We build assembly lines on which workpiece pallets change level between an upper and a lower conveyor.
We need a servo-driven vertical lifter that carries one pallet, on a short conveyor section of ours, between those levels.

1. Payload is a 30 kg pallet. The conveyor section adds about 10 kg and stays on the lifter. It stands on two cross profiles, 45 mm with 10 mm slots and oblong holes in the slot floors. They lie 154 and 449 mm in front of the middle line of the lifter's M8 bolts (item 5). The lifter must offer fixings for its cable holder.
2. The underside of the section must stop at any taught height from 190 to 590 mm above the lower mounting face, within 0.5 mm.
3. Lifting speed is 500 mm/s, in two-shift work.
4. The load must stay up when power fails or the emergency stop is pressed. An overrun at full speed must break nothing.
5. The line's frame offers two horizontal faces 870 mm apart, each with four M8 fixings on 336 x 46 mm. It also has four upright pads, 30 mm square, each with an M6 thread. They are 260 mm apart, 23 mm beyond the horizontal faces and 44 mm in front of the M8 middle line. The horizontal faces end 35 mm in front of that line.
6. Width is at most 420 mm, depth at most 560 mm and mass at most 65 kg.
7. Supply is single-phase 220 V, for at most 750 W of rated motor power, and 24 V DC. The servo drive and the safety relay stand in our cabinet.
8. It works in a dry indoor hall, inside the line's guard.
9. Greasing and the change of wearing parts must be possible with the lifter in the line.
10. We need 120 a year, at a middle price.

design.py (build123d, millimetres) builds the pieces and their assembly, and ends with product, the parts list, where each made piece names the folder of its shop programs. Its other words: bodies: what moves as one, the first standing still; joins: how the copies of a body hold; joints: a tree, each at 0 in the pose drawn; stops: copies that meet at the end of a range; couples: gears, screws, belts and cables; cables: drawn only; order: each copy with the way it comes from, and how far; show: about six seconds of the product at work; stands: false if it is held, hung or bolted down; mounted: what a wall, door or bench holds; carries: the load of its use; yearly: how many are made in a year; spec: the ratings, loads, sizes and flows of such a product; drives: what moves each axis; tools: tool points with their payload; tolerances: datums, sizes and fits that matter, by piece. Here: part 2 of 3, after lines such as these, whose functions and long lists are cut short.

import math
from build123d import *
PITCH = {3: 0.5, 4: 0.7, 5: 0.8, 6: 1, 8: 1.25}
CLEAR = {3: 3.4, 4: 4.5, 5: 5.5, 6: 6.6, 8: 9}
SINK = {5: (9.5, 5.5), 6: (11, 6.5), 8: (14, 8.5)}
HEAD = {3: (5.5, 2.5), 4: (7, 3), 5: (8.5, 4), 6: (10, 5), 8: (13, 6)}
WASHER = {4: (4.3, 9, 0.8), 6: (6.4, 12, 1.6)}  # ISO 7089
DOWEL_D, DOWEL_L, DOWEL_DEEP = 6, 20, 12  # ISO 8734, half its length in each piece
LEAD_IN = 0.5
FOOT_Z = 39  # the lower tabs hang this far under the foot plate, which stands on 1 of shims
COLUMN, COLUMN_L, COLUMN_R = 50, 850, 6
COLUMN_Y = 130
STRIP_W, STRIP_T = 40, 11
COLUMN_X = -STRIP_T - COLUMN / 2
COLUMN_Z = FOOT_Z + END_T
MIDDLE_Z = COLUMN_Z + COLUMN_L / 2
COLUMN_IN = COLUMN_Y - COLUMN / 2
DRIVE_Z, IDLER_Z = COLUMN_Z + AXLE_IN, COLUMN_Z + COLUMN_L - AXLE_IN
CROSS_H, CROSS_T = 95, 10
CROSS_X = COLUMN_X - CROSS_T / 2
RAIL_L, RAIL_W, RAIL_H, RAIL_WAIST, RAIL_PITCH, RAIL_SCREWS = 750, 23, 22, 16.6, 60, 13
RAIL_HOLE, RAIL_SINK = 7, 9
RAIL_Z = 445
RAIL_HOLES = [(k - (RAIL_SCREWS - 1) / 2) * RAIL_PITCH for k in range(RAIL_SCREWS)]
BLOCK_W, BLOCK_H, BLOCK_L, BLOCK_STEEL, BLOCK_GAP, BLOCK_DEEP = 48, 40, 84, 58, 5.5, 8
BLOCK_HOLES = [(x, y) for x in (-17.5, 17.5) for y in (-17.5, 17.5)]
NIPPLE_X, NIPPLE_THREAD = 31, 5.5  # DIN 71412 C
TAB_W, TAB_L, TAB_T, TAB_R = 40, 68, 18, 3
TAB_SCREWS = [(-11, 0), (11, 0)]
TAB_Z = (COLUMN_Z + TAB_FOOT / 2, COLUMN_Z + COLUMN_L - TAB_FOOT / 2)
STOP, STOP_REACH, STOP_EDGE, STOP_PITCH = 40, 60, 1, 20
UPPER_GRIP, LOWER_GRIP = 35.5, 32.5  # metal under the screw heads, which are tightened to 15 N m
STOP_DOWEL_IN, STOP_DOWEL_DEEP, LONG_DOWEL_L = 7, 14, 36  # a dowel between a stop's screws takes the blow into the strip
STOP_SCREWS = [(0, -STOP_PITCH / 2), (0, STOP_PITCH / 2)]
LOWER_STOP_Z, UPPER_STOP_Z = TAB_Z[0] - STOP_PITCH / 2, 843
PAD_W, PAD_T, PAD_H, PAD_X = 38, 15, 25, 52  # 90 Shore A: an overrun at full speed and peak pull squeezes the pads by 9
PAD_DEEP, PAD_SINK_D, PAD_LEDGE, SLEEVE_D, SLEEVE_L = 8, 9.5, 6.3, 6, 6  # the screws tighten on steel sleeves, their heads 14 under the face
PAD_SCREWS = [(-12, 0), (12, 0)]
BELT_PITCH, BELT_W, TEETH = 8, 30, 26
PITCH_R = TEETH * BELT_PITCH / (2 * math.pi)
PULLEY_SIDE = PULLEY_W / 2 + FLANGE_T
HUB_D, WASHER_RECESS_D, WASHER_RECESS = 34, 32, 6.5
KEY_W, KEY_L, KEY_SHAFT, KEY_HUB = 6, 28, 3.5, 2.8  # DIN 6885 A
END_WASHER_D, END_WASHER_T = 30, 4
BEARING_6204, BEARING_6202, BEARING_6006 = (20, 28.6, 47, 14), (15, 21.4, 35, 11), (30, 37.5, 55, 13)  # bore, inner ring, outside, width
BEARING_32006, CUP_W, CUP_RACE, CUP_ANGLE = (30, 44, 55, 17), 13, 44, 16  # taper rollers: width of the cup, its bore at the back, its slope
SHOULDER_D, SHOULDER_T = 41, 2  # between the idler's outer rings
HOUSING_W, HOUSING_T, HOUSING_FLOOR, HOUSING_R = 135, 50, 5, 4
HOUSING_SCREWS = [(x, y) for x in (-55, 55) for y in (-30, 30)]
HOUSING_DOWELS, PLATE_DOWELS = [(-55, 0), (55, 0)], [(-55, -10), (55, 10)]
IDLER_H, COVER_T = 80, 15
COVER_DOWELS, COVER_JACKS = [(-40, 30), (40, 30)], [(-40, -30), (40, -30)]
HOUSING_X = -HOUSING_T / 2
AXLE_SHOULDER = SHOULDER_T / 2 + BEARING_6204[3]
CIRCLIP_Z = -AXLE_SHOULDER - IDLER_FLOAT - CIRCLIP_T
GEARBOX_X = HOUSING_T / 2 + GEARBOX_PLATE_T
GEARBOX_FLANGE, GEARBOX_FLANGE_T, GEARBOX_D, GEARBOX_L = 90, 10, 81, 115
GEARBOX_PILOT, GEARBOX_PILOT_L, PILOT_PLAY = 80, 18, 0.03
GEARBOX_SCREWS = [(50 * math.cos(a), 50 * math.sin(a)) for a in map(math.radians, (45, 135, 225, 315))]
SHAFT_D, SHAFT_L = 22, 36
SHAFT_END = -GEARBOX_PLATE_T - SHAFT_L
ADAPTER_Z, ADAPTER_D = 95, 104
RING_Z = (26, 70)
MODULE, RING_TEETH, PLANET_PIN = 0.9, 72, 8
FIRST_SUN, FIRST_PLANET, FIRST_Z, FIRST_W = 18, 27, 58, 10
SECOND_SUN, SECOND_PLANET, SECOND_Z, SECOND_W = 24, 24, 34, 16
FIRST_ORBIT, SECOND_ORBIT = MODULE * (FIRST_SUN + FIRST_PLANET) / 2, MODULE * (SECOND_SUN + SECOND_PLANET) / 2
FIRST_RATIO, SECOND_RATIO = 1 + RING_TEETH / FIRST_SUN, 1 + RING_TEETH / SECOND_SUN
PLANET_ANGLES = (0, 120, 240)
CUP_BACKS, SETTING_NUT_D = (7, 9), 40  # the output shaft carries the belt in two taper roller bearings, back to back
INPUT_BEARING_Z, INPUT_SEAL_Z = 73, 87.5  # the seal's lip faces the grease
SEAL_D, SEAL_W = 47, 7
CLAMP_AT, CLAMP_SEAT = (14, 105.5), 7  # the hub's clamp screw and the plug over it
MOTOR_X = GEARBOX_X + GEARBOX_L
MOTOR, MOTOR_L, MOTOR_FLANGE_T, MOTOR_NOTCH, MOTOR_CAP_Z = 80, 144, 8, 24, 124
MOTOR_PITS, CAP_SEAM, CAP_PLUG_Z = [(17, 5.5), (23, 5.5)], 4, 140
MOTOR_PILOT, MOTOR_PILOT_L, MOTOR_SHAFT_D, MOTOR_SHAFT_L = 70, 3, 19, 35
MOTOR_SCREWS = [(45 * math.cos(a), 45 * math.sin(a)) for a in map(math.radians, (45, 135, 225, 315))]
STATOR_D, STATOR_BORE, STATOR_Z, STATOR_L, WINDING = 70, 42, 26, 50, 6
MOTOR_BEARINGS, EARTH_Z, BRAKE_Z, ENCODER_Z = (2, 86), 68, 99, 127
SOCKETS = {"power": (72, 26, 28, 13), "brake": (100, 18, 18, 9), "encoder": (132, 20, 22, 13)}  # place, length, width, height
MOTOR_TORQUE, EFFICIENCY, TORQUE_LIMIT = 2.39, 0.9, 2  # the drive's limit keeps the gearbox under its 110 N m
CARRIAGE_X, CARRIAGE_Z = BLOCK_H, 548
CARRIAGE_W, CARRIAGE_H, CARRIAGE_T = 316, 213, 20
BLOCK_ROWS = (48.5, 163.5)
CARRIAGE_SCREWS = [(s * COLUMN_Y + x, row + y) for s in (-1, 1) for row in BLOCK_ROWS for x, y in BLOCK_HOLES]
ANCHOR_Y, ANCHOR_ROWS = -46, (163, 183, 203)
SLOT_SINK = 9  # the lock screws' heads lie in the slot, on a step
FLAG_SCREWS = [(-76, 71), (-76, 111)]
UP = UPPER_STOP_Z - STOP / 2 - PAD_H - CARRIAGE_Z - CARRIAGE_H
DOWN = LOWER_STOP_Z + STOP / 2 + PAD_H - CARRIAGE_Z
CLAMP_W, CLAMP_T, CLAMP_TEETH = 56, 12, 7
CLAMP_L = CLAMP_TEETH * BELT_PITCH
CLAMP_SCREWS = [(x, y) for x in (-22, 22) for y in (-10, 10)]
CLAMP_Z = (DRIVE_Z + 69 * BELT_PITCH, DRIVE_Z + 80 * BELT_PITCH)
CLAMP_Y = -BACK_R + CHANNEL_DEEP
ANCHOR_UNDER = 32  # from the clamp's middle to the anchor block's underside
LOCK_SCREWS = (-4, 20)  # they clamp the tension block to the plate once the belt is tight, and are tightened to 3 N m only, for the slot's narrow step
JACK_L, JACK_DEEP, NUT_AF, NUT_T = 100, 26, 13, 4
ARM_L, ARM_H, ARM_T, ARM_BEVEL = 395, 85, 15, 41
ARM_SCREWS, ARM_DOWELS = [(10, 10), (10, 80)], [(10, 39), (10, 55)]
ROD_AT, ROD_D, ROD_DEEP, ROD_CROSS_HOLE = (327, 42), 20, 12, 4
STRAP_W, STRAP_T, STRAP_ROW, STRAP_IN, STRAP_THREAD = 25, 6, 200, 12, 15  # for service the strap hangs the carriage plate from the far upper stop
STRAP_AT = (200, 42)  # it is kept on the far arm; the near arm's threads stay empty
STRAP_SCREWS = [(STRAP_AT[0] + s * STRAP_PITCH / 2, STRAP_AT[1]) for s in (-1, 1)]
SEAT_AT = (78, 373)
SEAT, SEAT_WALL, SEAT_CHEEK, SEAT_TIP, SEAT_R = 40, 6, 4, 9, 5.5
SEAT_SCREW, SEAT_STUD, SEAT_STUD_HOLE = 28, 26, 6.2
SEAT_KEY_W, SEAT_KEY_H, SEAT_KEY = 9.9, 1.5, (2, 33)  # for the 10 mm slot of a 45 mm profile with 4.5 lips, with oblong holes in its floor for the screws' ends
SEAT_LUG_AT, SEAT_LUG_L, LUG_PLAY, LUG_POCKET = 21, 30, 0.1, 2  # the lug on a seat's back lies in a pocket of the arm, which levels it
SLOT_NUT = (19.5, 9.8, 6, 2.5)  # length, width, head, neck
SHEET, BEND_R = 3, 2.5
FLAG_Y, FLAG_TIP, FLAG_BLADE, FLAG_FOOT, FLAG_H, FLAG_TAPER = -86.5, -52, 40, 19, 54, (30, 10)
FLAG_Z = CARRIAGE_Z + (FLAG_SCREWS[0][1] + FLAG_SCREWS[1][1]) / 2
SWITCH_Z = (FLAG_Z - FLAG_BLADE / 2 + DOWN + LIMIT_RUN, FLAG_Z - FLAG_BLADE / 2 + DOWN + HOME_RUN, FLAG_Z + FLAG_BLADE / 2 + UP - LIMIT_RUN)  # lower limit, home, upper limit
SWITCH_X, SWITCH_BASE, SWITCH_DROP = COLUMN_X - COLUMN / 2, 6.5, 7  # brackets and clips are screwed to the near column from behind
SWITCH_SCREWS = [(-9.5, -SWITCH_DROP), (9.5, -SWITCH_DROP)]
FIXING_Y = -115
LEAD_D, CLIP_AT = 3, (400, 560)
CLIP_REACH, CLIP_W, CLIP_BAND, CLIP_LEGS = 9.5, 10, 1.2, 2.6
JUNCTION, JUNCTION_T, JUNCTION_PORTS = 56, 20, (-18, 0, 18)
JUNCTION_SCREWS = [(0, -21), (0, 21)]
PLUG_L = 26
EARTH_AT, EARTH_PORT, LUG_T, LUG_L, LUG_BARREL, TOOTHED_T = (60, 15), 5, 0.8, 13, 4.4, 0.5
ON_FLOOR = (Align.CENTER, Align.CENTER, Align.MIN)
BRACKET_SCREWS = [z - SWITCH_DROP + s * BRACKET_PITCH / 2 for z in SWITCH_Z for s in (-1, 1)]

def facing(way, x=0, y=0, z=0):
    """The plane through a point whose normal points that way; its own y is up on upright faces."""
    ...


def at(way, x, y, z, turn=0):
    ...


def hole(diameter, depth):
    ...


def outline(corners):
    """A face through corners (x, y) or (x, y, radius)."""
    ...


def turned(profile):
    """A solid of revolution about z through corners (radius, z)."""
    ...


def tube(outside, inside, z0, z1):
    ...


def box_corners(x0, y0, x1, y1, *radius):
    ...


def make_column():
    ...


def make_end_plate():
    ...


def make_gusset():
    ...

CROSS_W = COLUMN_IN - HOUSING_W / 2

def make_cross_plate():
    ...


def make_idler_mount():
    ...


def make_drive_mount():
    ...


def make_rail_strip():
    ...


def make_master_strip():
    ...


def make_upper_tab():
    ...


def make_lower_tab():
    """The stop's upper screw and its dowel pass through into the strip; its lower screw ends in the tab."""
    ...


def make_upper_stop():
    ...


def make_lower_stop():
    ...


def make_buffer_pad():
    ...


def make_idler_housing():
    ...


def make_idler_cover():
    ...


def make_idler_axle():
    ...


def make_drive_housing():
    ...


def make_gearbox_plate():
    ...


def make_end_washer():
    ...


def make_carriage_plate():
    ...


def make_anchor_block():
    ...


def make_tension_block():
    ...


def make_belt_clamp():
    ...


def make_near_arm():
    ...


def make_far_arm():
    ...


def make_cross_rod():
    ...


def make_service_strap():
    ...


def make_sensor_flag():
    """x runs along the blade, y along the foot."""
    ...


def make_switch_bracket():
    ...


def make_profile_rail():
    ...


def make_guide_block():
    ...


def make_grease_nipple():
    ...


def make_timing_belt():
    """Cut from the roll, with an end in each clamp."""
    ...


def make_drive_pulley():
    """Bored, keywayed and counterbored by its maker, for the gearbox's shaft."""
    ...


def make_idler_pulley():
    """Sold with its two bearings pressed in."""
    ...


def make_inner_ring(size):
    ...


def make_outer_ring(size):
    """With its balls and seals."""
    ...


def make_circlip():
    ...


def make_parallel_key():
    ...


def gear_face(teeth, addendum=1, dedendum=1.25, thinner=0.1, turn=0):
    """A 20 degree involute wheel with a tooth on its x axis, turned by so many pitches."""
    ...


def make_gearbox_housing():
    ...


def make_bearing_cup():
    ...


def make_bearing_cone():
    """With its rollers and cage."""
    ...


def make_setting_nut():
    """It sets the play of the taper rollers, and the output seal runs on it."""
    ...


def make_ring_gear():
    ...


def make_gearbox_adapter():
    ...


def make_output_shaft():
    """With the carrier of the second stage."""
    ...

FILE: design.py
def make_first_carrier():
    """With the sun of the second stage."""
    disc = SECOND_Z + SECOND_W + 2
    with BuildPart() as carrier:
        with BuildSketch(Plane.XY.offset(SECOND_Z)):
            add(gear_face(SECOND_SUN, turn=0.5))
        extrude(amount=disc - SECOND_Z)
        with Locations((0, 0, SECOND_Z - 6)):
            Cylinder(PLANET_PIN / 2, 6, align=ON_FLOOR)
        with Locations((0, 0, disc)):
            Cylinder(27, FIRST_Z - 0.1 - disc, align=ON_FLOOR)
        with Locations((0, 0, FIRST_Z - 0.1)), PolarLocations(FIRST_ORBIT, 3):
            Cylinder(PLANET_PIN / 2, FIRST_W + 0.2, align=ON_FLOOR)
        with Locations((0, 0, FIRST_Z + FIRST_W + 0.1)), PolarLocations(FIRST_ORBIT, 3):
            Cylinder(PLANET_PIN / 2 + 2, 1, align=ON_FLOOR)
    return carrier.part


def make_planet(teeth, width):
    with BuildPart() as planet:
        with BuildSketch():
            add(gear_face(teeth))
            Circle(PLANET_PIN / 2 + 0.025, mode=Mode.SUBTRACT)
        extrude(amount=width)
    return planet.part


def make_input_hub():
    """With the sun of the first stage, and the slit collar that grips the motor shaft."""
    journal, collar, end = BEARING_6006[0] / 2, ADAPTER_Z + 5, GEARBOX_L - MOTOR_PILOT_L - 1
    with BuildPart() as hub:
        with BuildSketch(Plane.XY.offset(FIRST_Z)):
            add(gear_face(FIRST_SUN))
        extrude(amount=RING_Z[1] + 1 - FIRST_Z)
        add(turned([(0, RING_Z[1] + 1), (journal, RING_Z[1] + 1), (journal, collar), (22, collar), (22, end), (0, end)]))
        with Locations((0, 0, GEARBOX_L)):
            hole(MOTOR_SHAFT_D, MOTOR_SHAFT_L + 1)
        with Locations((0, 0, collar)):
            Box(1.5, 22, end - collar, align=(Align.CENTER, Align.MIN, Align.MIN), mode=Mode.SUBTRACT)
        with Locations(facing("-X", -CLAMP_SEAT, *CLAMP_AT)):
            Cylinder(SINK[5][0] / 2, 15, align=ON_FLOOR, mode=Mode.SUBTRACT)
            hole(CLEAR[5], CLAMP_SEAT)
            hole(5, 30)
    return hub.part


def make_shaft_seal(bore, outside):
    """Free, before the bore squeezes its rim and the shaft spreads its lip."""
    shaft, rim = bore / 2, outside / 2 + 0.2
    return turned([(rim, 0), (rim, SEAL_W), (rim - 2, SEAL_W), (rim - 2, 2), (shaft + 2.5, 2), (shaft + 2.5, SEAL_W - 1),
                   (shaft + 0.3, SEAL_W - 1), (shaft - 0.75, SEAL_W - 2), (shaft + 1.5, 0)])


# Bought: the servo motor


def motor_section():
    """A square with a groove down each corner for the flange screws."""
    half, n = MOTOR / 2, MOTOR_NOTCH
    corner = [(half, n - 2), (half - 2, n), (n, n, 8), (n, half - 2), (n - 2, half)]
    return outline([(x * c - y * s, x * s + y * c, *r) for c, s in ((1, 0), (0, 1), (-1, 0), (0, -1)) for x, y, *r in corner])


def make_motor_housing():
    with BuildPart() as housing:
        with BuildSketch():
            Rectangle(MOTOR, MOTOR)
            Circle(ADAPTER_D / 2, mode=Mode.INTERSECT)
            with Locations(*MOTOR_SCREWS):
                Circle(3, mode=Mode.SUBTRACT)
        extrude(amount=MOTOR_FLANGE_T)
        extrude(motor_section(), amount=MOTOR_CAP_Z, dir=(0, 0, 1))
        Cylinder((MOTOR_PILOT - PILOT_PLAY) / 2, MOTOR_PILOT_L, align=(Align.CENTER, Align.CENTER, Align.MAX))
        (front, rear), room = MOTOR_BEARINGS, STATOR_D / 2
        front_seat, front_end, rear_seat, rear_end = BEARING_6204[2] / 2, front + BEARING_6204[3], BEARING_6202[2] / 2, rear + BEARING_6202[3]
        add(turned([(0, -MOTOR_PILOT_L), (10.5, -MOTOR_PILOT_L), (10.5, front - 1), (20, front - 1), (20, front), (front_seat, front), (front_seat, front_end),
                    (20, front_end), (20, front_end + 2), (room, front_end + 2), (room, rear), (rear_seat, rear), (rear_seat, rear_end), (15, rear_end),
                    (15, BRAKE_Z), (room, BRAKE_Z), (room, MOTOR_CAP_Z), (0, MOTOR_CAP_Z)]), mode=Mode.SUBTRACT)
        with Locations(facing("-X", -MOTOR / 2, 0, STATOR_Z + STATOR_L + 4), facing("-X", -MOTOR / 2, 0, BRAKE_Z + 5)):
            hole(6, 7)  # lead ways
        with Locations(facing("-X", -MOTOR / 2, 0, EARTH_Z)):
            hole(4, 3)  # earth terminal
        with Locations(*[facing("-X", -MOTOR / 2, y, z) for y, z in MOTOR_PITS]):
            hole(3, 2)
    return housing.part


def make_encoder_cover():
    with BuildPart() as cover:
        with BuildSketch(Plane.XY.offset(MOTOR_CAP_Z)):
            add(motor_section())
        extrude(amount=MOTOR_L - MOTOR_CAP_Z)
        with Locations(facing("-Z", z=MOTOR_CAP_Z)):
            hole(STATOR_D - 2, MOTOR_L - MOTOR_CAP_Z - 3)
        with Locations((CAP_SEAM, 0, MOTOR_L)):
            Box(1, MOTOR, 2, mode=Mode.SUBTRACT)  # mould seam
        with Locations(facing("+Y", 0, MOTOR / 2, CAP_PLUG_Z)):
            hole(4, 1.5)
        with Locations(facing("-X", -MOTOR / 2, 0, SOCKETS["encoder"][0])):
            hole(6, 8)
    return cover.part


def make_motor_stator():
    """The laminated stack, with the heads of its winding."""
    bore, outside, end = STATOR_BORE / 2, STATOR_D / 2, STATOR_Z + STATOR_L
    with BuildPart() as stator:
        add(turned([(bore, STATOR_Z), (bore + 1, STATOR_Z), (bore + 1, STATOR_Z - WINDING), (outside - 4, STATOR_Z - WINDING), (outside - 4, STATOR_Z), (outside, STATOR_Z),
                    (outside, end), (outside - 4, end), (outside - 4, end + WINDING), (bore + 1, end + WINDING), (bore + 1, end), (bore, end)]))
        with Locations((0, 0, STATOR_Z)), PolarLocations(bore, 12):
            Box(2, 2, STATOR_L, align=ON_FLOOR, mode=Mode.SUBTRACT)
    return stator.part


def make_motor_rotor():
    shaft, front, rear, magnets = MOTOR_SHAFT_D / 2, BEARING_6204[0] / 2, BEARING_6202[0] / 2, STATOR_BORE / 2 - 0.5
    neck, end = MOTOR_BEARINGS[0] + BEARING_6204[3], STATOR_Z + STATOR_L
    return turned([(0, -MOTOR_SHAFT_L), (shaft - LEAD_IN, -MOTOR_SHAFT_L), (shaft, LEAD_IN - MOTOR_SHAFT_L), (shaft, -MOTOR_PILOT_L), (front, -MOTOR_PILOT_L), (front, neck),
                   (12.5, neck), (12.5, STATOR_Z), (magnets, STATOR_Z), (magnets, end), (10, end), (10, MOTOR_BEARINGS[1]), (rear, MOTOR_BEARINGS[1]),
                   (rear, MOTOR_CAP_Z - 2), (4.5, MOTOR_CAP_Z - 2), (4.5, ENCODER_Z + 6), (0, ENCODER_Z + 6)])


def make_brake_coil():
    """Magnet body, sprung armature and end plate, round the disc."""
    r = STATOR_D / 2 - 4
    return turned([(9, BRAKE_Z), (r, BRAKE_Z), (r, BRAKE_Z + 24), (12, BRAKE_Z + 24), (12, BRAKE_Z + 21.7),
                   (r - 3, BRAKE_Z + 21.7), (r - 3, BRAKE_Z + 17.3), (9, BRAKE_Z + 17.3)])


def make_brake_disc():
    return tube(STATOR_D - 16, BEARING_6202[0], BRAKE_Z + 17.5, BRAKE_Z + 21.5)


def make_encoder_head():
    """Frame, optics and circuit, round the code disc."""
    return turned([(14, BRAKE_Z + 24), (24, BRAKE_Z + 24), (24, ENCODER_Z + 11), (0, ENCODER_Z + 11), (0, ENCODER_Z + 8),
                   (20, ENCODER_Z + 8), (20, ENCODER_Z), (14, ENCODER_Z)])


def make_encoder_disc():
    return turned([(4.5, ENCODER_Z), (8, ENCODER_Z), (8, ENCODER_Z + 4), (18, ENCODER_Z + 4), (18, ENCODER_Z + 5), (4.5, ENCODER_Z + 5)])


def make_socket(kind):
    """A keyed socket housing on the motor's side: x runs toward the gearbox, z stands off the motor."""
    _, length, width, height = SOCKETS[kind]
    with BuildPart() as socket:
        Box(length, width, height, align=ON_FLOOR)
        chamfer(socket.edges().group_by(Axis.Z)[-1], 2)
        with BuildSketch(Plane.XY.offset(height)):
            x, y = length / 2 - 4, width / 2 - 4
            add(outline([(-x, -y), (x, -y), (x, y - 3), (x - 3, y), (-x, y)]))
        extrude(amount=-3, mode=Mode.SUBTRACT)
        if kind != "brake":
            with BuildSketch(Plane.XZ):
                add(outline([(length / 2, 0), (length / 2 + 12, 0), (length / 2 + 12, 2), (length / 2, height - 4)]))
            extrude(amount=width / 4, both=True)
    return socket.part


# Bought: seats, switches and fasteners


SEAT_OUTLINE = [(0, 0), (0, -SEAT), (SEAT_TIP, -SEAT), (SEAT, -SEAT_TIP), (SEAT, 0)]
SEAT_KEY_OUTLINE = box_corners(-SEAT_KEY_W / 2, SEAT_KEY[0], SEAT_KEY_W / 2, SEAT_KEY[1], STOP_EDGE)


def make_seat_bracket():
    """A die-cast gusset bracket for slotted profile, with a lug for the slot on each leg."""
    with BuildPart() as seat:
        with BuildSketch(Plane.YZ):
            add(outline(SEAT_OUTLINE))
        extrude(amount=SEAT / 2, both=True)
        extrude(outline(SEAT_KEY_OUTLINE), amount=SEAT_KEY_H, dir=(0, 0, 1))
        with BuildSketch(Plane.XZ), Locations((0, -SEAT_LUG_AT)):
            SlotOverall(SEAT_LUG_L, SEAT_KEY_W, rotation=90)
        extrude(amount=SEAT_KEY_H)
        with BuildSketch(Plane.XY.offset(-SEAT_WALL)):
            with Locations((0, SEAT_WALL)):
                RectangleRounded(SEAT - 2 * SEAT_CHEEK, 2 * SEAT, SEAT_R, align=(Align.CENTER, Align.MIN))
        extrude(amount=-SEAT, mode=Mode.SUBTRACT)
        with Locations((0, SEAT_STUD, SEAT_KEY_H)):
            hole(SEAT_STUD_HOLE, SEAT)
        with Locations(facing("-Y", 0, -SEAT_KEY_H, -SEAT_SCREW)):
            hole(CLEAR[6], SEAT)
    return seat.part


def make_slot_switch():
    with BuildPart() as switch:
        with BuildSketch():
            with Locations((0, -3.5)):
                Rectangle(26, 14)
            with Locations(*SWITCH_SCREWS):
                Circle(1.6, mode=Mode.SUBTRACT)
        extrude(amount=SWITCH_BASE)
        with Locations((-4.6, 0), (4.6, 0)):
            Box(4.2, 7, 15.5, align=ON_FLOOR)
    return switch.part


def make_junction_box():
    with BuildPart() as box:
        with BuildSketch():
            RectangleRounded(JUNCTION, JUNCTION, 3)
            with Locations(*JUNCTION_SCREWS):
                Circle(CLEAR[4] / 2, mode=Mode.SUBTRACT)
        extrude(amount=JUNCTION_T)
        with Locations(*[facing("+X", JUNCTION / 2, y, JUNCTION_T / 2) for y in JUNCTION_PORTS]):
            hole(8, 8)  # M8 sockets to IEC 61076-2-104
        with Locations(facing("-X", -JUNCTION / 2, EARTH_AT[1], EARTH_PORT)):
            hole(3, 6)  # earth terminal
        with Locations(facing("-X", -JUNCTION / 2, 0, JUNCTION_T / 2)):
            add(turned([(0, 0), (8, 0), (8, 3), (6, 3), (6, 14), (4.2, 14), (4.2, 5), (0, 5)]))  # M12 A-coded socket to the cabinet
    return box.part


def make_sensor_plug():
    return turned([(0, -7), (4, -7), (4, 0), (5, 0), (5, 10), (4.5, 10), (4.5, 18), (2.5, PLUG_L), (0, PLUG_L)])


def make_earth_lug():
    with BuildPart() as lug:
        with BuildSketch():
            Circle(4.25)
            Rectangle(LUG_L / 2 + 1, LUG_BARREL - 1, align=(Align.MIN, Align.CENTER))
            Circle(WASHER[4][0] / 2, mode=Mode.SUBTRACT)
        extrude(amount=LUG_T)
        with Locations(facing("+X", z=LUG_BARREL / 2 + 0.1)):
            add(tube(LUG_BARREL, LUG_BARREL - 2 * LUG_T, LUG_L / 2, LUG_L))
    return lug.part


def make_toothed_washer():
    """Pressed flat."""
    with BuildPart() as washer:
        add(tube(8, WASHER[4][0], 0, TOOTHED_T))
        with PolarLocations(4, 8):
            Box(2, 1, 2 * TOOTHED_T, mode=Mode.SUBTRACT)
    return washer.part


def make_cable_clip():
    band, loop, bend = CLIP_BAND, (LEAD_D + CLIP_BAND) / 2, 1 + CLIP_BAND / 2
    axis, upper, end = loop + band / 2, CLIP_LEGS - band / 2, CLIP_REACH + CLIP_W / 2
    fall = math.degrees(math.asin((axis - upper - bend) / (loop + bend)))
    knee = (loop + bend) * math.cos(math.radians(fall))
    with BuildPart() as clip:
        with BuildLine(Plane.XZ) as path:
            Line((end, band / 2), (0, band / 2))
            CenterArc((0, axis), loop, -90, -270 - fall)
            CenterArc((knee, upper + bend), bend, 180 - fall, 90 + fall)
            Line((knee, upper), (end, upper))
        with BuildSketch(facing("-X", end, 0, band / 2)):
            Rectangle(CLIP_W, band)
        sweep(path=path.line)
        with Locations((CLIP_REACH, 0)):
            Hole(2.2)
        fillet(clip.edges().filter_by(Axis.Z).group_by(Axis.X)[-1], 0.4 * CLIP_W)
    return clip.part


def make_cap_screw(size, length):
    head, key = HEAD[size]
    tip = min(0.12 * size, 0.6)
    with BuildPart() as screw:
        add(turned([(0, -length), (size / 2 - tip, -length), (size / 2, tip - length), (size / 2, 0),
                    (head / 2, 0), (head / 2, 0.9 * size), (head / 2 - 0.1 * size, size), (0, size)]))
        with BuildSketch(Plane.XY.offset(size)):
            RegularPolygon(key / 2, 6, major_radius=False)
        extrude(amount=-0.55 * size, mode=Mode.SUBTRACT)
    return screw.part


def hexagon(height):
    corner = NUT_AF / math.sqrt(3)
    with BuildPart() as part:
        with BuildSketch():
            RegularPolygon(NUT_AF / 2, 6, major_radius=False)
        extrude(amount=height)
        add(turned([(0, 0), (NUT_AF / 2 - 0.1, 0), (corner + 0.1, 0.8), (corner + 0.1, height - 0.8), (NUT_AF / 2 - 0.1, height), (0, height)]), mode=Mode.INTERSECT)
    return part.part


def make_jack_screw():
    with BuildPart() as screw:
        add(hexagon(5.3))
        add(turned([(0, -JACK_L), (3.4, -JACK_L), (4, 0.6 - JACK_L), (4, 0), (0, 0)]))
    return screw.part


def make_lock_nut():
    with BuildPart() as nut:
        add(hexagon(NUT_T))
        Hole(4)
    return nut.part


def make_washer(size):
    bore, outside, thick = WASHER[size]
    return tube(outside, bore, 0, thick)


def make_pad_sleeve():
    return tube(SLEEVE_D, WASHER[4][0], 0, SLEEVE_L)


def make_dowel(length=DOWEL_L):
    r, lead = DOWEL_D / 2, 1.2
    return turned([(0, 0), (r - lead * math.tan(math.radians(15)), 0), (r, lead), (r, length, 0.08 * DOWEL_D), (0, length)])


def make_slot_nut():
    """Its shoulders lie on z = 0 and the slot runs along x; two round corners let it turn a quarter."""
    length, width, head, neck = SLOT_NUT
    with BuildPart() as nut:
        with BuildSketch(Plane.YZ):
            add(outline([(-length / 2, 0), (-length / 2, neck - head), (neck - length / 2, -head), (length / 2 - neck, -head), (length / 2, neck - head), (length / 2, 0)]))
        extrude(amount=width / 2, both=True)
        for across, height, mode in ((length, -head, Mode.INTERSECT), (width, neck, Mode.ADD)):
            with BuildSketch() as plan:
                Rectangle(width, across)
                fillet([v for v in plan.vertices() if v.X * v.Y > 0], 0.45 * width)
            extrude(amount=height, mode=mode)
        Hole(3)
    return nut.part


# Places

SIDES = (-1, 1)
END_PLACES = [Pos(COLUMN_X, 0, z) for z in (FOOT_Z, COLUMN_Z + COLUMN_L)]
GUSSET_PLACES = [Plane((COLUMN_X - s * up * CROSS_T / 2, s * (COLUMN_Y + COLUMN / 2), MIDDLE_Z - up * COLUMN_L / 2), (0, s, 0), (s * up, 0, 0)).location
                 for up in (1, -1) for s in SIDES]
DRIVE_MOUNT, IDLER_MOUNT = at("+X", CROSS_X, 0, DRIVE_Z), at("+X", CROSS_X, 0, IDLER_Z, 180)
CROSS_PLACES = [Pos(0, s * (COLUMN_IN - CROSS_W / 2), 0) * mount for mount in (DRIVE_MOUNT, IDLER_MOUNT) for s in SIDES]
MASTER_PLACE, STRIP_PLACE = (at("+X", -STRIP_T, s * COLUMN_Y, MIDDLE_Z) for s in SIDES)
BLOCK_PLACES = [at("+X", 0, s * COLUMN_Y, CARRIAGE_Z + row) for s in SIDES for row in BLOCK_ROWS]
NIPPLE_PLACES = [at("-Z", NIPPLE_X, s * COLUMN_Y, CARRIAGE_Z + row - BLOCK_L / 2, -90 * s) for s in SIDES for row in BLOCK_ROWS]
TAB_PLACES = [at("+X", 0, s * COLUMN_Y, z, turn) for z, turn in zip(TAB_Z, (180, 0)) for s in SIDES]
LOWER_STOPS = [at("+X", TAB_T, s * COLUMN_Y, LOWER_STOP_Z) for s in SIDES]
UPPER_STOPS = [at("+X", 0, s * COLUMN_Y, UPPER_STOP_Z, 180) for s in SIDES]
PAD_PLACES = [at(way, PAD_X, s * COLUMN_Y, z, 90) for way, z in (("+Z", LOWER_STOP_Z + STOP / 2), ("-Z", UPPER_STOP_Z - STOP / 2)) for s in SIDES]
IDLER, DRIVE = at("+X", 0, 0, IDLER_Z), at("+X", 0, 0, DRIVE_Z)
IDLER_BEARINGS = [IDLER * Pos(0, 0, z) for z in (SHOULDER_T / 2, -AXLE_SHOULDER)]
GEARBOX, SERVO = DRIVE * Pos(0, 0, GEARBOX_X), DRIVE * Pos(0, 0, MOTOR_X)
OUTPUT_BEARINGS = [GEARBOX * at(way, 0, 0, z) for way, z in zip(("-Z", "+Z"), CUP_BACKS)]
FIRST_PLANETS = [GEARBOX * Rot(0, 0, a) * Pos(FIRST_ORBIT, 0, FIRST_Z) for a in PLANET_ANGLES]
SECOND_PLANETS = [GEARBOX * Rot(0, 0, a) * Pos(SECOND_ORBIT, 0, SECOND_Z) for a in PLANET_ANGLES]
SOCKET_PLACES = {kind: at("-Y", MOTOR_X + size[0], -MOTOR / 2, DRIVE_Z, 180) for kind, size in SOCKETS.items()}
CARRIAGE = at("+X", CARRIAGE_X, 0, CARRIAGE_Z)
CLAMP_PLACES = [at("+Y", 0, CLAMP_Y, z) for z in CLAMP_Z]
ARM_PLACES = [at(way, CARRIAGE_X, s * CARRIAGE_W / 2, CARRIAGE_Z) for way, s in zip(("-Y", "+Y"), SIDES)]
SEAT_PLACES = [at("+Z", CARRIAGE_X + x, s * CARRIAGE_W / 2, CARRIAGE_Z + ARM_H, 90 + 90 * s) for s in SIDES for x in SEAT_AT]
SWITCH_PLACES = [at("+X", SWITCH_X, FLAG_Y, z) for z in SWITCH_Z]
BRACKET_FIXINGS = [at("-X", SWITCH_X - SHEET, FIXING_Y, z) for z in BRACKET_SCREWS]
CLIP_PLACES = [at("-X", SWITCH_X, FIXING_Y + CLIP_REACH, z) for z in CLIP_AT]
PLUG_X = CROSS_X - JUNCTION_T / 2
JUNCTION_PLACE = at("-X", CROSS_X, 0, DRIVE_Z)
EARTH_PLACE = at("-X", CROSS_X, EARTH_AT[0], DRIVE_Z + EARTH_AT[1])
SEAT_FIXINGS = [seat * place for seat in SEAT_PLACES for place in (at("+Y", 0, SEAT_WALL, -SEAT_SCREW), at("-Z", 0, SEAT_STUD, -SEAT_WALL))]


def pattern(places, points, z):
    return [place * Pos(x, y, z) for place in places for x, y in points]


def on_arms(points, z):
    return [place * Pos(-s * x, y, z) for place, s in zip(ARM_PLACES, SIDES) for x, y in points]


if __name__ == "__main__":
    column, end_plate, cross_plate, gusset = make_column(), make_end_plate(), make_cross_plate(), make_gusset()
    lower_tab, upper_tab = make_lower_tab(), make_upper_tab()
    rail, block, nipple, pad = make_profile_rail(), make_guide_block(), make_grease_nipple(), make_buffer_pad()
    lower_stop, upper_stop, clamp, seat = make_lower_stop(), make_upper_stop(), make_belt_clamp(), make_seat_bracket()
    bracket, switch, plug, clip = make_switch_bracket(), make_slot_switch(), make_sensor_plug(), make_cable_clip()
    first_planet, second_planet, cup, cone = make_planet(FIRST_PLANET, FIRST_W), make_planet(SECOND_PLANET, SECOND_W), make_bearing_cup(), make_bearing_cone()
    inner = {size: make_inner_ring(size) for size in (BEARING_6204, BEARING_6202, BEARING_6006)}
    outer = {size: make_outer_ring(size) for size in inner}
    screw = {size: make_cap_screw(*size) for size in ((3, 10), (4, 8), (4, 12), (4, 25), (5, 16), (5, 20), (6, 20), (6, 30), (6, 35), (6, 45), (6, 60), (8, 20), (8, 25), (8, 70))}
    washer = {size: make_washer(size) for size in WASHER}
    dowel, long_dowel, sleeve, slot_nut = make_dowel(), make_dowel(LONG_DOWEL_L), make_pad_sleeve(), make_slot_nut()
    assembly = Compound(children=[
        *[place * end_plate for place in END_PLACES],  # End plate
        *[Pos(COLUMN_X, s * COLUMN_Y, COLUMN_Z) * column for s in SIDES],  # Column
        *[place * gusset for place in GUSSET_PLACES],  # Gusset
        *[place * cross_plate for place in CROSS_PLACES],  # Cross plate
        DRIVE_MOUNT * make_drive_mount(),  # Drive mount-1
        IDLER_MOUNT * make_idler_mount(),  # Idler mount-1
        MASTER_PLACE * make_master_strip(),  # Master strip-1
        STRIP_PLACE * make_rail_strip(),  # Rail strip-1
        *[at("+X", 0, s * COLUMN_Y, RAIL_Z) * rail for s in SIDES],  # Profile rail
        *[at("+X", RAIL_H - RAIL_SINK, s * COLUMN_Y, RAIL_Z + z) * screw[6, 20] for s in SIDES for z in RAIL_HOLES],  # Rail screw
        *[place * block for place in BLOCK_PLACES],  # Guide block
        *[place * nipple for place in NIPPLE_PLACES],  # Grease nipple
        *[place * lower_tab for place in TAB_PLACES[:2]],  # Lower tab
        *[place * upper_tab for place in TAB_PLACES[2:]],  # Upper tab
        *[place * screw[6, 20] for place in pattern(TAB_PLACES, TAB_SCREWS, TAB_T - SINK[6][1])],  # Tab screw
        *[place * lower_stop for place in LOWER_STOPS],  # Lower stop
        *[place * upper_stop for place in UPPER_STOPS],  # Upper stop
        *[place * screw[6, 45] for place in pattern(LOWER_STOPS, STOP_SCREWS[:1], LOWER_GRIP) + pattern(UPPER_STOPS, STOP_SCREWS, UPPER_GRIP)],  # Stop screw
        *[place * screw[6, 60] for place in pattern(LOWER_STOPS, STOP_SCREWS[1:], LOWER_GRIP)],  # Long stop screw
        *[place * Pos(0, 0, -TAB_T - STOP_DOWEL_IN) * long_dowel for place in LOWER_STOPS],  # Lower stop dowel
        *[place * Pos(0, 0, -STOP_DOWEL_IN) * dowel for place in UPPER_STOPS],  # Upper stop dowel
        *[place * pad for place in PAD_PLACES],  # Buffer pad
        *[place * sleeve for place in pattern(PAD_PLACES, PAD_SCREWS, 0)],  # Pad sleeve
        *[place * washer[4] for place in pattern(PAD_PLACES, PAD_SCREWS, SLEEVE_L)],  # Pad washer
        *[place * screw[4, 12] for place in pattern(PAD_PLACES, PAD_SCREWS, SLEEVE_L + WASHER[4][2])],  # Pad screw
        *[place * dowel for place in pattern([DRIVE, IDLER], HOUSING_DOWELS, HOUSING_X - DOWEL_L / 2)],  # Housing dowel
        IDLER * Pos(0, 0, HOUSING_X) * make_idler_housing(),  # Idler housing-1
        *[place * dowel for place in pattern([DRIVE], PLATE_DOWELS, (HOUSING_T - DOWEL_L) / 2) + pattern([IDLER], COVER_DOWELS, (HOUSING_T - DOWEL_L) / 2)],  # Cover dowel
        IDLER * Pos(0, 0, HOUSING_T / 2) * make_idler_cover(),  # Idler cover-1
        IDLER * make_idler_axle(),  # Idler axle-1
        IDLER * make_idler_pulley(),  # Idler pulley-1
        *[place * inner[BEARING_6204] for place in IDLER_BEARINGS],  # Idler bearing inner ring
        *[place * outer[BEARING_6204] for place in IDLER_BEARINGS],  # Idler bearing outer ring
        IDLER * Pos(0, 0, CIRCLIP_Z) * make_circlip(),  # Circlip-1
        DRIVE * Pos(0, 0, HOUSING_X) * make_drive_housing(),  # Drive housing-1
        DRIVE * Pos(0, 0, HOUSING_T / 2) * make_gearbox_plate(),  # Gearbox plate-1
        *[place * screw[8, 70] for place in pattern([DRIVE, IDLER], HOUSING_SCREWS, HOUSING_T / 2 + COVER_T - SINK[8][1])],  # Housing screw
        GEARBOX * make_gearbox_housing(),  # Gearbox housing-1
        GEARBOX * make_ring_gear(),  # Gearbox ring gear-1
        GEARBOX * make_gearbox_adapter(),  # Gearbox adapter-1
        GEARBOX * make_output_shaft(),  # Gearbox output shaft-1
        GEARBOX * make_first_carrier(),  # Gearbox first carrier-1
        GEARBOX * make_input_hub(),  # Gearbox input hub-1
        GEARBOX * at("-X", -CLAMP_SEAT, *CLAMP_AT) * screw[5, 20],  # Gearbox clamp screw-1
        *[place * first_planet for place in FIRST_PLANETS],  # Gearbox first planet
        *[place * second_planet for place in SECOND_PLANETS],  # Gearbox second planet
        *[place * cone for place in OUTPUT_BEARINGS],  # Output bearing inner ring
        *[place * cup for place in OUTPUT_BEARINGS],  # Output bearing outer ring
        GEARBOX * make_setting_nut(),  # Gearbox setting nut-1
        GEARBOX * Pos(0, 0, -GEARBOX_PILOT_L) * make_shaft_seal(SETTING_NUT_D, BEARING_32006[2]),  # Gearbox output seal-1
        GEARBOX * Pos(0, 0, INPUT_BEARING_Z) * inner[BEARING_6006],  # Input bearing inner ring-1
        GEARBOX * Pos(0, 0, INPUT_BEARING_Z) * outer[BEARING_6006],  # Input bearing outer ring-1
        GEARBOX * at("-Z", 0, 0, INPUT_SEAL_Z + SEAL_W) * make_shaft_seal(BEARING_6006[0], SEAL_D),  # Gearbox input seal-1
        *[place * screw[6, 20] for place in pattern([at("-X", HOUSING_T / 2, 0, DRIVE_Z)], GEARBOX_SCREWS, -SINK[6][1])],  # Gearbox screw
        GEARBOX * at("+X", SHAFT_D / 2 - KEY_SHAFT, 0, SHAFT_END + SHAFT_L / 2, 90) * make_parallel_key(),  # Parallel key-1
        DRIVE * make_drive_pulley(),  # Drive pulley-1
        at("-X", WASHER_RECESS - PULLEY_SIDE, 0, DRIVE_Z) * make_end_washer(),  # End washer-1
        at("-X", WASHER_RECESS - PULLEY_SIDE - END_WASHER_T, 0, DRIVE_Z) * screw[8, 20],  # Pulley screw with thread lock-1
        SERVO * make_motor_housing(),  # Motor housing-1
        SERVO * make_encoder_cover(),  # Motor end cover-1
        SERVO * make_motor_stator(),  # Motor stator-1
        SERVO * make_motor_rotor(),  # Motor rotor-1
        SERVO * Pos(0, 0, MOTOR_BEARINGS[0]) * inner[BEARING_6204],  # Front bearing inner ring-1
        SERVO * Pos(0, 0, MOTOR_BEARINGS[0]) * outer[BEARING_6204],  # Front bearing outer ring-1
        SERVO * Pos(0, 0, MOTOR_BEARINGS[1]) * inner[BEARING_6202],  # Rear bearing inner ring-1
        SERVO * Pos(0, 0, MOTOR_BEARINGS[1]) * outer[BEARING_6202],  # Rear bearing outer ring-1
        SERVO * make_brake_coil(),  # Brake coil-1
        SERVO * make_brake_disc(),  # Brake disc-1
        SERVO * make_encoder_head(),  # Encoder head-1
        SERVO * make_encoder_disc(),  # Encoder disc-1
        SOCKET_PLACES["power"] * make_socket("power"),  # Power socket-1
        SOCKET_PLACES["brake"] * make_socket("brake"),  # Brake socket-1
        SOCKET_PLACES["encoder"] * make_socket("encoder"),  # Encoder socket-1
        *[place * screw[5, 20] for place in pattern([SERVO], MOTOR_SCREWS, MOTOR_FLANGE_T)],  # Motor screw
        DRIVE * make_timing_belt(),  # Timing belt-1
        CARRIAGE * make_carriage_plate(),  # Carriage plate-1
        *[place * screw[6, 20] for place in pattern([CARRIAGE], CARRIAGE_SCREWS, CARRIAGE_T - SINK[6][1])],  # Carriage screw
        Pos(0, 0, CLAMP_Z[1]) * make_anchor_block(),  # Anchor block-1
        *[CARRIAGE * Pos(ANCHOR_Y, row, CARRIAGE_T - SINK[8][1]) * screw[8, 25] for row in ANCHOR_ROWS],  # Anchor screw
        Pos(0, 0, CLAMP_Z[0]) * make_tension_block(),  # Tension block-1
        *[at("+X", CARRIAGE_X + CARRIAGE_T - SLOT_SINK, ANCHOR_Y, CLAMP_Z[0] + z) * screw[5, 20] for z in LOCK_SCREWS],  # Lock screw with thread lock
        at("-Z", 0, ANCHOR_Y, CLAMP_Z[0] - CLAMP_L / 2) * make_jack_screw(),  # Jack screw-1
        Pos(0, ANCHOR_Y, CLAMP_Z[1] - ANCHOR_UNDER - NUT_T) * make_lock_nut(),  # Lock nut-1
        *[place * clamp for place in CLAMP_PLACES],  # Belt clamp
        *[place * screw[5, 16] for place in pattern(CLAMP_PLACES, CLAMP_SCREWS, CLAMP_T - SINK[5][1])],  # Clamp screw
        *[place * dowel for place in on_arms(ARM_DOWELS, -DOWEL_L / 2)],  # Arm dowel
        ARM_PLACES[0] * make_near_arm(),  # Near arm-1
        ARM_PLACES[1] * make_far_arm(),  # Far arm-1
        *[place * screw[8, 25] for place in on_arms(ARM_SCREWS, ARM_T - SINK[8][1])],  # Arm screw
        at("+Y", CARRIAGE_X + ROD_AT[0], 0, CARRIAGE_Z + ROD_AT[1]) * make_cross_rod(),  # Cross rod-1
        *[place * screw[5, 20] for place in on_arms([ROD_AT], ARM_T - SINK[5][1])],  # Rod screw
        ARM_PLACES[1] * Pos(-STRAP_AT[0], STRAP_AT[1], ARM_T) * make_service_strap(),  # Service strap-1
        *[place * screw[6, 20] for place in on_arms(STRAP_SCREWS, ARM_T + STRAP_T)[2:]],  # Strap screw
        *[place * seat for place in SEAT_PLACES],  # Seat bracket
        *[place * washer[6] for place in SEAT_FIXINGS],  # Seat washer
        *[place * Pos(0, 0, WASHER[6][2]) * screw[6, 35] for place in SEAT_FIXINGS[::2]],  # Seat screw
        *[place * Pos(0, 0, WASHER[6][2]) * screw[6, 30] for place in SEAT_FIXINGS[1::2]],  # Conveyor screw
        *[place * at("-Z", 0, SEAT_STUD, SEAT_KEY_H + SLOT_NUT[3], 90) * slot_nut for place in SEAT_PLACES],  # Slot nut
        Pos(CARRIAGE_X - SHEET, FLAG_Y + SHEET / 2, FLAG_Z) * Rot(0, 180, 0) * make_sensor_flag(),  # Sensor flag-1
        *[at("-X", CARRIAGE_X - SHEET, y, CARRIAGE_Z + z) * screw[5, 16] for y, z in FLAG_SCREWS],  # Flag screw with thread lock
        *[place * Pos(0, -SWITCH_DROP, -SHEET) * bracket for place in SWITCH_PLACES],  # Switch bracket
        *[place * washer[4] for place in BRACKET_FIXINGS],  # Bracket washer
        *[place * Pos(0, 0, WASHER[4][2]) * screw[4, 8] for place in BRACKET_FIXINGS],  # Bracket screw
        *[place * switch for place in SWITCH_PLACES],  # Slot sensor
        *[place * screw[3, 10] for place in pattern(SWITCH_PLACES, SWITCH_SCREWS, SWITCH_BASE)],  # Sensor screw
        *[place * clip for place in CLIP_PLACES],  # Cable clip
        *[place * Pos(CLIP_REACH, 0, CLIP_LEGS) * screw[4, 8] for place in CLIP_PLACES],  # Clip screw
        JUNCTION_PLACE * make_junction_box(),  # Junction box-1
        *[place * screw[4, 25] for place in pattern([JUNCTION_PLACE], JUNCTION_SCREWS, JUNCTION_T)],  # Junction screw
        *[at("-Y", PLUG_X, -JUNCTION / 2, DRIVE_Z + z) * plug for z in JUNCTION_PORTS],  # Sensor plug
        EARTH_PLACE * make_earth_lug(),  # Earth lug-1
        EARTH_PLACE * Pos(0, 0, LUG_T) * make_toothed_washer(),  # Toothed washer-1
        EARTH_PLACE * Pos(0, 0, LUG_T + TOOTHED_T) * screw[4, 8],  # Earth screw-1
    ])


# What it is made of


def copies(name, count, first=1):
    return [f"{name}-{k}" for k in range(first, first + count)]


def thread(size, start, end, male=False):
    return {"male": male, "d": size, "pitch": PITCH[size], "from": list(start), "to": list(end)}


def made(name, material, finish):
    return {name: {"folder": name.lower().replace(" ", "_"), "material": material, "finish": finish}}


def unit(bought, material, finish, grams, **more):
    return {"bought": bought, "material": material, "finish": finish, "grams": grams, **more}


def standard(name):
    return {"bought": name, "finish": "blackened steel"}


def put(names, way=None, travel=0, **more):
    return {"put": names, **({"from": list(way), "travel": travel} if way else {}), **more}


def hinge(name, on, place):
    return {"name": name, "type": "hinge", "on": on, "moves": name, "at": list(place.position), "axis": [1, 0, 0]}


def geared(follows, drive, ratio, *between):
    return {"follows": follows, "drive": drive, "ratio": ratio, "between": list(between), "unit": True}


def motor_lead(diameter, z, reach, finish="black plastic"):
    """From a socket through the motor's wall to a radius inside."""
    return {"d": diameter, "finish": finish, "through": [["frame", [MOTOR_X + z, -r, DRIVE_Z], [0, 1, 0]] for r in (MOTOR / 2, reach)]}

def sensor_lead(port, z, lane=None, clips=()):
    """From a plug on the junction box up to a switch; its lane passes between the column and the switches below."""
    port_z, exit_x, lane_y, up = DRIVE_Z + port, SWITCH_X + 3.5, 2.5 - COLUMN_IN, [0, 0, 1]
    x, y = (SWITCH_X + lane, lane_y) if lane else (exit_x, FLAG_Y)
    way = [(x, y, port_z + 16)] + [(x, y, below + 15) for below in SWITCH_Z if below < z]
    way += [(SWITCH_X - LEAD_D / 2 - CLIP_BAND, FIXING_Y + CLIP_REACH, clip + s * CLIP_W) for clip in clips for s in SIDES]
    way += [(exit_x, FLAG_Y, z - 35)] * bool(clips) + [(exit_x, FLAG_Y, z - 10.5)]
    return {"d": LEAD_D, "finish": "black rubber", "through": [
        ["frame", [PLUG_X, -JUNCTION / 2 - PLUG_L, port_z], [0, -1, 0]], ["frame", [x, y + 16, port_z], [0, -1, 0]], *[["frame", list(point), up] for point in way]]}


STEEL, ALUMINIUM = "mild steel S235", "aluminium 6061-T6"
PAINT, ANODISED, ZINC, SERVO_GREY = "#77706c paint", "aluminium", "zinc steel", "#a39da3 paint"
GUIDE = "profile rail and carriage 25, standard, 750 long, two blocks, 26.5 kN"
REDUCER = "planetary gearbox size 90, two stages, 20:1, 110 N m, output shaft in taper roller bearings 32006, 4000 N radial"
IDLER_WHEEL = "toothed idler pulley HTD 8M, 26 teeth, 30 mm belt, two flanges, with two sealed ball bearings 6204"
SERVO_MOTOR = "AC servo motor 750 W, 220 V, 3000 rpm, 2.39 N m, with thermal protector, 24 V brake 3.2 N m and 17-bit absolute encoder"
FRONT, BACK, ABOVE, BELOW, NEAR, FAR = (1, 0, 0), (-1, 0, 0), (0, 0, 1), (0, 0, -1), (0, -1, 0), (0, 1, 0)
RATED_PULL = round(MOTOR_TORQUE * FIRST_RATIO * SECOND_RATIO * EFFICIENCY * 1000 / PITCH_R)
OVERRUN_DOWN, OVERRUN_UP = 6000, 5000  # N on each stop, when the drive pushes the loaded carriage past a limit switch at full speed and peak pull
GEARBOX_PARTS = ["Gearbox housing-1", "Gearbox ring gear-1", "Gearbox adapter-1", "Gearbox output shaft-1", "Gearbox first carrier-1", "Gearbox input hub-1",
                 "Gearbox clamp screw-1", *copies("Gearbox first planet", 3), *copies("Gearbox second planet", 3), *copies("Output bearing inner ring", 2),
                 *copies("Output bearing outer ring", 2), "Gearbox setting nut-1", "Gearbox output seal-1", "Input bearing inner ring-1",
                 "Input bearing outer ring-1", "Gearbox input seal-1"]
STRIPS, MOUNTS = ["Master strip-1", "Rail strip-1"], ["Drive mount-1", "Idler mount-1"]
FAR_RAIL_SCREWS = list(zip(copies("Rail screw", RAIL_SCREWS, RAIL_SCREWS + 1), RAIL_HOLES))
COVERED_SCREWS = [name for name, z in FAR_RAIL_SCREWS if 0 < RAIL_Z + z - CARRIAGE_Z < CARRIAGE_H]
ROTOR_PARTS = ["Motor rotor-1", "Front bearing inner ring-1", "Rear bearing inner ring-1", "Brake disc-1", "Encoder disc-1"]
MOTOR_PARTS = ["Motor housing-1", "Motor end cover-1", "Motor stator-1", "Front bearing outer ring-1", "Rear bearing outer ring-1", "Brake coil-1", "Encoder head-1",
               "Power socket-1", "Brake socket-1", "Encoder socket-1", *ROTOR_PARTS]

product = {
    "name": "Servo pallet conveyor lifter",
    "yearly": 120,
    "pieces": {
        **{k: v for name in ("End plate", "Column", "Gusset", "Cross plate", "Drive mount", "Idler mount", "Master strip", "Rail strip")
           for k, v in made(name, STEEL, PAINT).items()},
        **{k: v for name in ("Lower stop", "Upper stop") for k, v in made(name, STEEL, ZINC).items()},
        **{k: v for name in ("Lower tab", "Upper tab", "Sensor flag", "Switch bracket") for k, v in made(name, "structural steel S355", ZINC).items()},
        **{k: v for name in ("Idler housing", "Idler cover", "Drive housing", "Gearbox plate", "Carriage plate", "Anchor block", "Tension block",
                             "Belt clamp", "Near arm", "Far arm") for k, v in made(name, ALUMINIUM, ANODISED).items()},
        **made("Buffer pad", "TPU", "#bdb312 plastic"),
        **made("Idler axle", "steel C45", ZINC),
        **made("End washer", "steel C45", "blackened steel"),
        **made("Cross rod", "steel C45", ZINC),
        **made("Service strap", STEEL, ZINC),
        "Profile rail": unit(GUIDE, "bearing steel", "ground steel", 2408),
        "Guide block": unit(GUIDE, "bearing steel", "ground steel", 510, threads=[
            *[thread(6, (x, y, BLOCK_H), (x, y, BLOCK_H - BLOCK_DEEP)) for x, y in BLOCK_HOLES],
            thread(6, (0, -BLOCK_L / 2, NIPPLE_X), (0, BLOCK_DEEP - BLOCK_L / 2, NIPPLE_X))]),
        "Grease nipple": unit("grease nipple M6, DIN 71412 C, 90 degrees", "zinc steel", ZINC, 8, threads=[thread(6, (0, 0, -NIPPLE_THREAD), (0, 0, 0), True)]),
        "Timing belt": unit("timing belt HTD 8M, 8 mm pitch, 30 wide, from the roll, polyurethane with steel cords", "TPU", "#4a413b rubber", 350, flexible=True),
        "Drive pulley": unit("timing pulley HTD 8M, 26 teeth, 30 mm belt, two flanges, bore 22 H7, keyway 6, counterbore 32", "steel C45", "blackened steel", 740),
        "Idler pulley": unit(IDLER_WHEEL, "aluminium 6061", ANODISED, 125),
        "Idler bearing inner ring": unit(IDLER_WHEEL, "bearing steel", "ground steel", 34),
        "Idler bearing outer ring": unit(IDLER_WHEEL, "bearing steel", "ground steel", 72),
        "Seat bracket": unit("gusset bracket 40 x 40 for profile with slot 10, die-cast, with centring lugs", "aluminium A380", "aluminium", 65),
        "Circlip": unit("shaft circlip DIN 471 20 x 1.2, groove 19 x 1.3", "spring steel", "blackened steel", 1.3),
        "Parallel key": unit("parallel key DIN6885 A 6 x 6 x 28, steel C45", "steel C45", "bright steel", 7.6),
        "Gearbox housing": unit(REDUCER, "steel", SERVO_GREY, 1170, threads=[thread(6, (x, y, 0), (x, y, GEARBOX_FLANGE_T)) for x, y in GEARBOX_SCREWS]),
        "Gearbox ring gear": unit(REDUCER, "hardened steel", SERVO_GREY, 625),
        "Gearbox adapter": unit(REDUCER, "aluminium", SERVO_GREY, 420, threads=[thread(5, (x, y, GEARBOX_L), (x, y, ADAPTER_Z)) for x, y in MOTOR_SCREWS]),
        "Gearbox output shaft": unit(REDUCER, "hardened steel", "ground steel", 520, threads=[thread(8, (0, 0, SHAFT_END), (0, 0, SHAFT_END + 19))]),
        "Gearbox first carrier": unit(REDUCER, "hardened steel", "ground steel", 190),
        "Gearbox input hub": unit(REDUCER, "hardened steel", "blackened steel", 240, threads=[thread(5, (0.75, *CLAMP_AT), (15, *CLAMP_AT))]),
        "Gearbox clamp screw": unit(REDUCER, "steel 12.9", "blackened steel", 4, threads=[thread(5, (0, 0, -20), (0, 0, 0), True)]),
        "Gearbox first planet": unit(REDUCER, "hardened steel", "ground steel", 32),
        "Gearbox second planet": unit(REDUCER, "hardened steel", "ground steel", 39),
        "Output bearing inner ring": unit(REDUCER, "bearing steel", "ground steel", 114),
        "Output bearing outer ring": unit(REDUCER, "bearing steel", "ground steel", 56),
        "Gearbox setting nut": unit(REDUCER, "hardened steel", "ground steel", 34),
        "Gearbox output seal": unit(REDUCER, "rubber NBR", "black rubber", 12),
        "Input bearing inner ring": unit(REDUCER, "bearing steel", "ground steel", 36),
        "Input bearing outer ring": unit(REDUCER, "bearing steel", "ground steel", 80),
        "Gearbox input seal": unit(REDUCER, "rubber NBR", "black rubber", 10),
        "Motor housing": unit(SERVO_MOTOR, "aluminium", SERVO_GREY, 800),
        "Motor end cover": unit(SERVO_MOTOR, "aluminium", SERVO_GREY, 120),
        "Motor stator": unit(SERVO_MOTOR, "electrical steel", "copper", 1080),
        "Motor rotor": unit(SERVO_MOTOR, "steel", "ground steel", 760),
        "Front bearing inner ring": unit(SERVO_MOTOR, "bearing steel", "ground steel", 34),
        "Front bearing outer ring": unit(SERVO_MOTOR, "bearing steel", "ground steel", 72),
        "Rear bearing inner ring": unit(SERVO_MOTOR, "bearing steel", "ground steel", 15),
        "Rear bearing outer ring": unit(SERVO_MOTOR, "bearing steel", "ground steel", 30),
        "Brake coil": unit(SERVO_MOTOR, "steel", "blackened steel", 420),
        "Brake disc": unit(SERVO_MOTOR, "steel", "bright steel", 40),
        "Encoder head": unit(SERVO_MOTOR, "PBT-GF30", "green plastic", 30),
        "Encoder disc": unit(SERVO_MOTOR, "aluminium", "aluminium", 5),
        **{f"{kind.capitalize()} socket": unit(SERVO_MOTOR, "PBT-GF30", "#948e92 plastic", 10) for kind in SOCKETS},
        "Slot sensor": unit("slot-type optical sensor, 5 mm slot, 24 V 15 mA, with lead", "PBT-GF30", "black plastic", 12),
        "Junction box": unit("sensor junction box 24 V 2 A, three M8 sockets, M12 connector", "PBT-GF30", "black plastic", 80),
        "Sensor plug": unit("M8 plug, 3 pins, keyed, 24 V", "PA6", "black plastic", 6),
        "Earth lug": unit("tubular cable lug for 2.5 mm2, M4 eye, tinned copper", "copper", "tin", 0.8),
        "Toothed washer": unit("toothed lock washer M4, DIN 6797 A", "spring steel", ZINC, 0.1),
        "Cable clip": unit("nylon P-clip 3 mm, 10 wide, M4, black", "PA6", "black plastic", 0.5, flexible=True),
        "Slot nut": unit("hammer nut for profile 45, slot 10, M6, steel", "mild steel", ZINC, 8, threads=[thread(6, (0, 0, SLOT_NUT[3]), (0, 0, -SLOT_NUT[2]))]),
        **{name: unit("hardened dowel pin 6 m6 x 20, steel, ISO 8734", "hardened steel, 60 HRC", "blackened steel", 4.4)
           for name in ("Housing dowel", "Cover dowel", "Arm dowel", "Upper stop dowel")},
        "Lower stop dowel": unit("hardened dowel pin 6 m6 x 36, steel, ISO 8734", "hardened steel, 60 HRC", "blackened steel", 7.9),
        **{name: standard("ISO4762 M6x20") for name in ("Rail screw", "Tab screw", "Gearbox screw", "Carriage screw", "Strap screw")},
        **{name: standard("ISO4762 M8x25") for name in ("Anchor screw", "Arm screw")},
        **{name: standard("ISO4762 M5x20") for name in ("Motor screw", "Rod screw", "Lock screw with thread lock")},
        **{name: standard("ISO4762 M5x16") for name in ("Clamp screw", "Flag screw with thread lock")},
        "Pad screw": standard("ISO4762 M4x12"),
        "Junction screw": standard("ISO4762 M4x25"),
        **{name: standard("ISO4762 M4x8") for name in ("Bracket screw", "Clip screw", "Earth screw")},
        "Stop screw": standard("ISO4762 M6x45"),
        "Long stop screw": standard("ISO4762 M6x60"),
        "Housing screw": standard("ISO4762 M8x70"),
        "Pulley screw with thread lock": standard("ISO4762 M8x20"),
        "Sensor screw": standard("ISO4762 M3x10"),
        "Jack screw": {"bought": "ISO4017 M8x100"},
        "Lock nut": {"bought": "ISO4035 M8"},
        "Seat screw": {"bought": "ISO4762 M6x35", "finish": ZINC},
        "Conveyor screw": {"bought": "ISO4762 M6x30", "finish": ZINC},
        "Seat washer": {"bought": "ISO7089 M6"},
        "Bracket washer": {"bought": "ISO7089 M4"},
        "Pad washer": {"bought": "ISO7089 M4"},
        "Pad sleeve": unit("steel distance tube 6 x 4.3 x 6, zinc plated", "mild steel", ZINC, 0.7),
    },
    "bodies": {
        "frame": ["End plate-1"],
        "carriage": ["Carriage plate-1", *copies("Guide block", 4), *copies("Grease nipple", 4), *copies("Carriage screw", 16), "Anchor block-1", *copies("Anchor screw", 3),
                     "Tension block-1", *copies("Lock screw with thread lock", 2), "Jack screw-1", "Lock nut-1", *copies("Belt clamp", 2), *copies("Clamp screw", 8),
                     *copies("Arm dowel", 4), "Near arm-1", "Far arm-1", *copies("Arm screw", 4), "Cross rod-1", *copies("Rod screw", 2), "Service strap-1", *copies("Strap screw", 2), *copies("Seat bracket", 4),
                     *copies("Seat washer", 8), *copies("Seat screw", 4), *copies("Conveyor screw", 4), *copies("Slot nut", 4), "Sensor flag-1", *copies("Flag screw with thread lock", 2)],
        "drive pulley": ["Drive pulley-1", "Gearbox output shaft-1", *copies("Output bearing inner ring", 2), "Gearbox setting nut-1", "Parallel key-1",
                         "End washer-1", "Pulley screw with thread lock-1"],
        "idler": ["Idler pulley-1", *copies("Idler bearing outer ring", 2)],
        "first carrier": ["Gearbox first carrier-1"],
        "rotor": [*ROTOR_PARTS, "Gearbox input hub-1", "Gearbox clamp screw-1", "Input bearing inner ring-1"],
        **{f"{stage} planet {k}": [f"Gearbox {stage} planet-{k}"] for stage in ("first", "second") for k in (1, 2, 3)},
    },
    "joins": [
        # MAG fillet welds, stitched along the rail strips and unbroken behind the stops; the beads are not drawn
        *[[column, other, "weld"] for column in copies("Column", 2) for other in copies("End plate", 2)],
        *[[mount, end, "weld"] for mount, end in zip(MOUNTS, copies("End plate", 2))],
        *[[f"Cross plate-{2 * k + c - 2}", other, "weld"] for k in (1, 2) for c in (1, 2) for other in (f"End plate-{k}", f"Column-{c}", MOUNTS[k - 1])],
        *[[strip, other, "weld"] for strip, column in zip(STRIPS, copies("Column", 2)) for other in (column, *copies("End plate", 2))],
        *[[f"Gusset-{2 * k + c - 2}", other, "weld"] for k in (1, 2) for c in (1, 2) for other in (f"End plate-{k}", f"Column-{c}")],
        *[[f"Housing dowel-{k}", MOUNTS[k > 2], "press"] for k in (1, 2, 3, 4)],
        *[[f"{end} stop dowel-{k}", strip, "press"] for end in ("Lower", "Upper") for k, strip in enumerate(STRIPS, 1)],
        *[[f"Cover dowel-{k}", "Drive housing-1" if k < 3 else "Idler housing-1", "press"] for k in (1, 2, 3, 4)],
        *[[pin, "Carriage plate-1", "press"] for pin in copies("Arm dowel", 4)],
        ["Idler axle-1", "Idler cover-1", "press"],
        ["Circlip-1", "Idler axle-1", "snap"],
        ["Gearbox input hub-1", "Motor rotor-1", "clamp"],
        *[[plug, "Junction box-1", "press"] for plug in copies("Sensor plug", 3)],  # pushed in and held by their M8 coupling nuts
    ],
    "joints": [
        # The lift's range runs from pad to pad; the limit switches trip 25 short of each end
        {"name": "lift", "type": "slide", "on": "frame", "moves": "carriage", "at": [RAIL_H, 0, CARRIAGE_Z + sum(BLOCK_ROWS) / 2], "axis": [0, 0, 1], "range": [DOWN, UP]},
        hinge("drive pulley", "frame", DRIVE),
        hinge("idler", "frame", IDLER),
        hinge("first carrier", "frame", GEARBOX * Pos(0, 0, SECOND_Z)),
        hinge("rotor", "frame", SERVO),
        *[hinge(f"first planet {k}", "first carrier", place) for k, place in enumerate(FIRST_PLANETS, 1)],
        *[hinge(f"second planet {k}", "drive pulley", place) for k, place in enumerate(SECOND_PLANETS, 1)],
    ],
    # Both pads of a pair meet the carriage plate, and the near one is named
    "stops": [{"joint": "lift", "at": DOWN, "between": ["Carriage plate-1", "Buffer pad-1"]},
              {"joint": "lift", "at": UP, "between": ["Carriage plate-1", "Buffer pad-3"]}],
    "couples": [
        # Power runs from the rotor through both stages, the pulley and the belt to the lift; here each follows the lift
        {"follows": "drive pulley", "drive": "lift", "ratio": -360 / (TEETH * BELT_PITCH), "between": ["Drive pulley-1", "Belt clamp-1"], "belt": "Timing belt-1"},
        {"follows": "idler", "drive": "lift", "ratio": -360 / (TEETH * BELT_PITCH), "between": ["Idler pulley-1", "Belt clamp-2"], "belt": "Timing belt-1"},
        geared("first carrier", "drive pulley", SECOND_RATIO, "Gearbox first carrier-1", "Gearbox output shaft-1"),
        geared("rotor", "first carrier", FIRST_RATIO, "Gearbox input hub-1", "Gearbox first carrier-1"),
        *[geared(f"first planet {k}", "first carrier", -RING_TEETH / FIRST_PLANET, f"Gearbox first planet-{k}", "Gearbox first carrier-1") for k in (1, 2, 3)],
        *[geared(f"second planet {k}", "drive pulley", -RING_TEETH / SECOND_PLANET, f"Gearbox second planet-{k}", "Gearbox output shaft-1") for k in (1, 2, 3)],
    ],
    "drives": [{"joint": "lift", "by": ["Motor stator-1", "Motor rotor-1"], "rated": RATED_PULL, "peak": TORQUE_LIMIT * RATED_PULL, "speed": 500, "brake": True}],
    "tools": [{"on": "Near arm-1", "at": [CARRIAGE_X + sum(SEAT_AT) / 2, 0, CARRIAGE_Z + ARM_H], "payload_kg": 30}],  # the load lies on both arms' seats
    "carries": [{"on": copies("Seat bracket", 4), "newtons": 400}],  # the 30 kg pallet and the 10 kg conveyor section
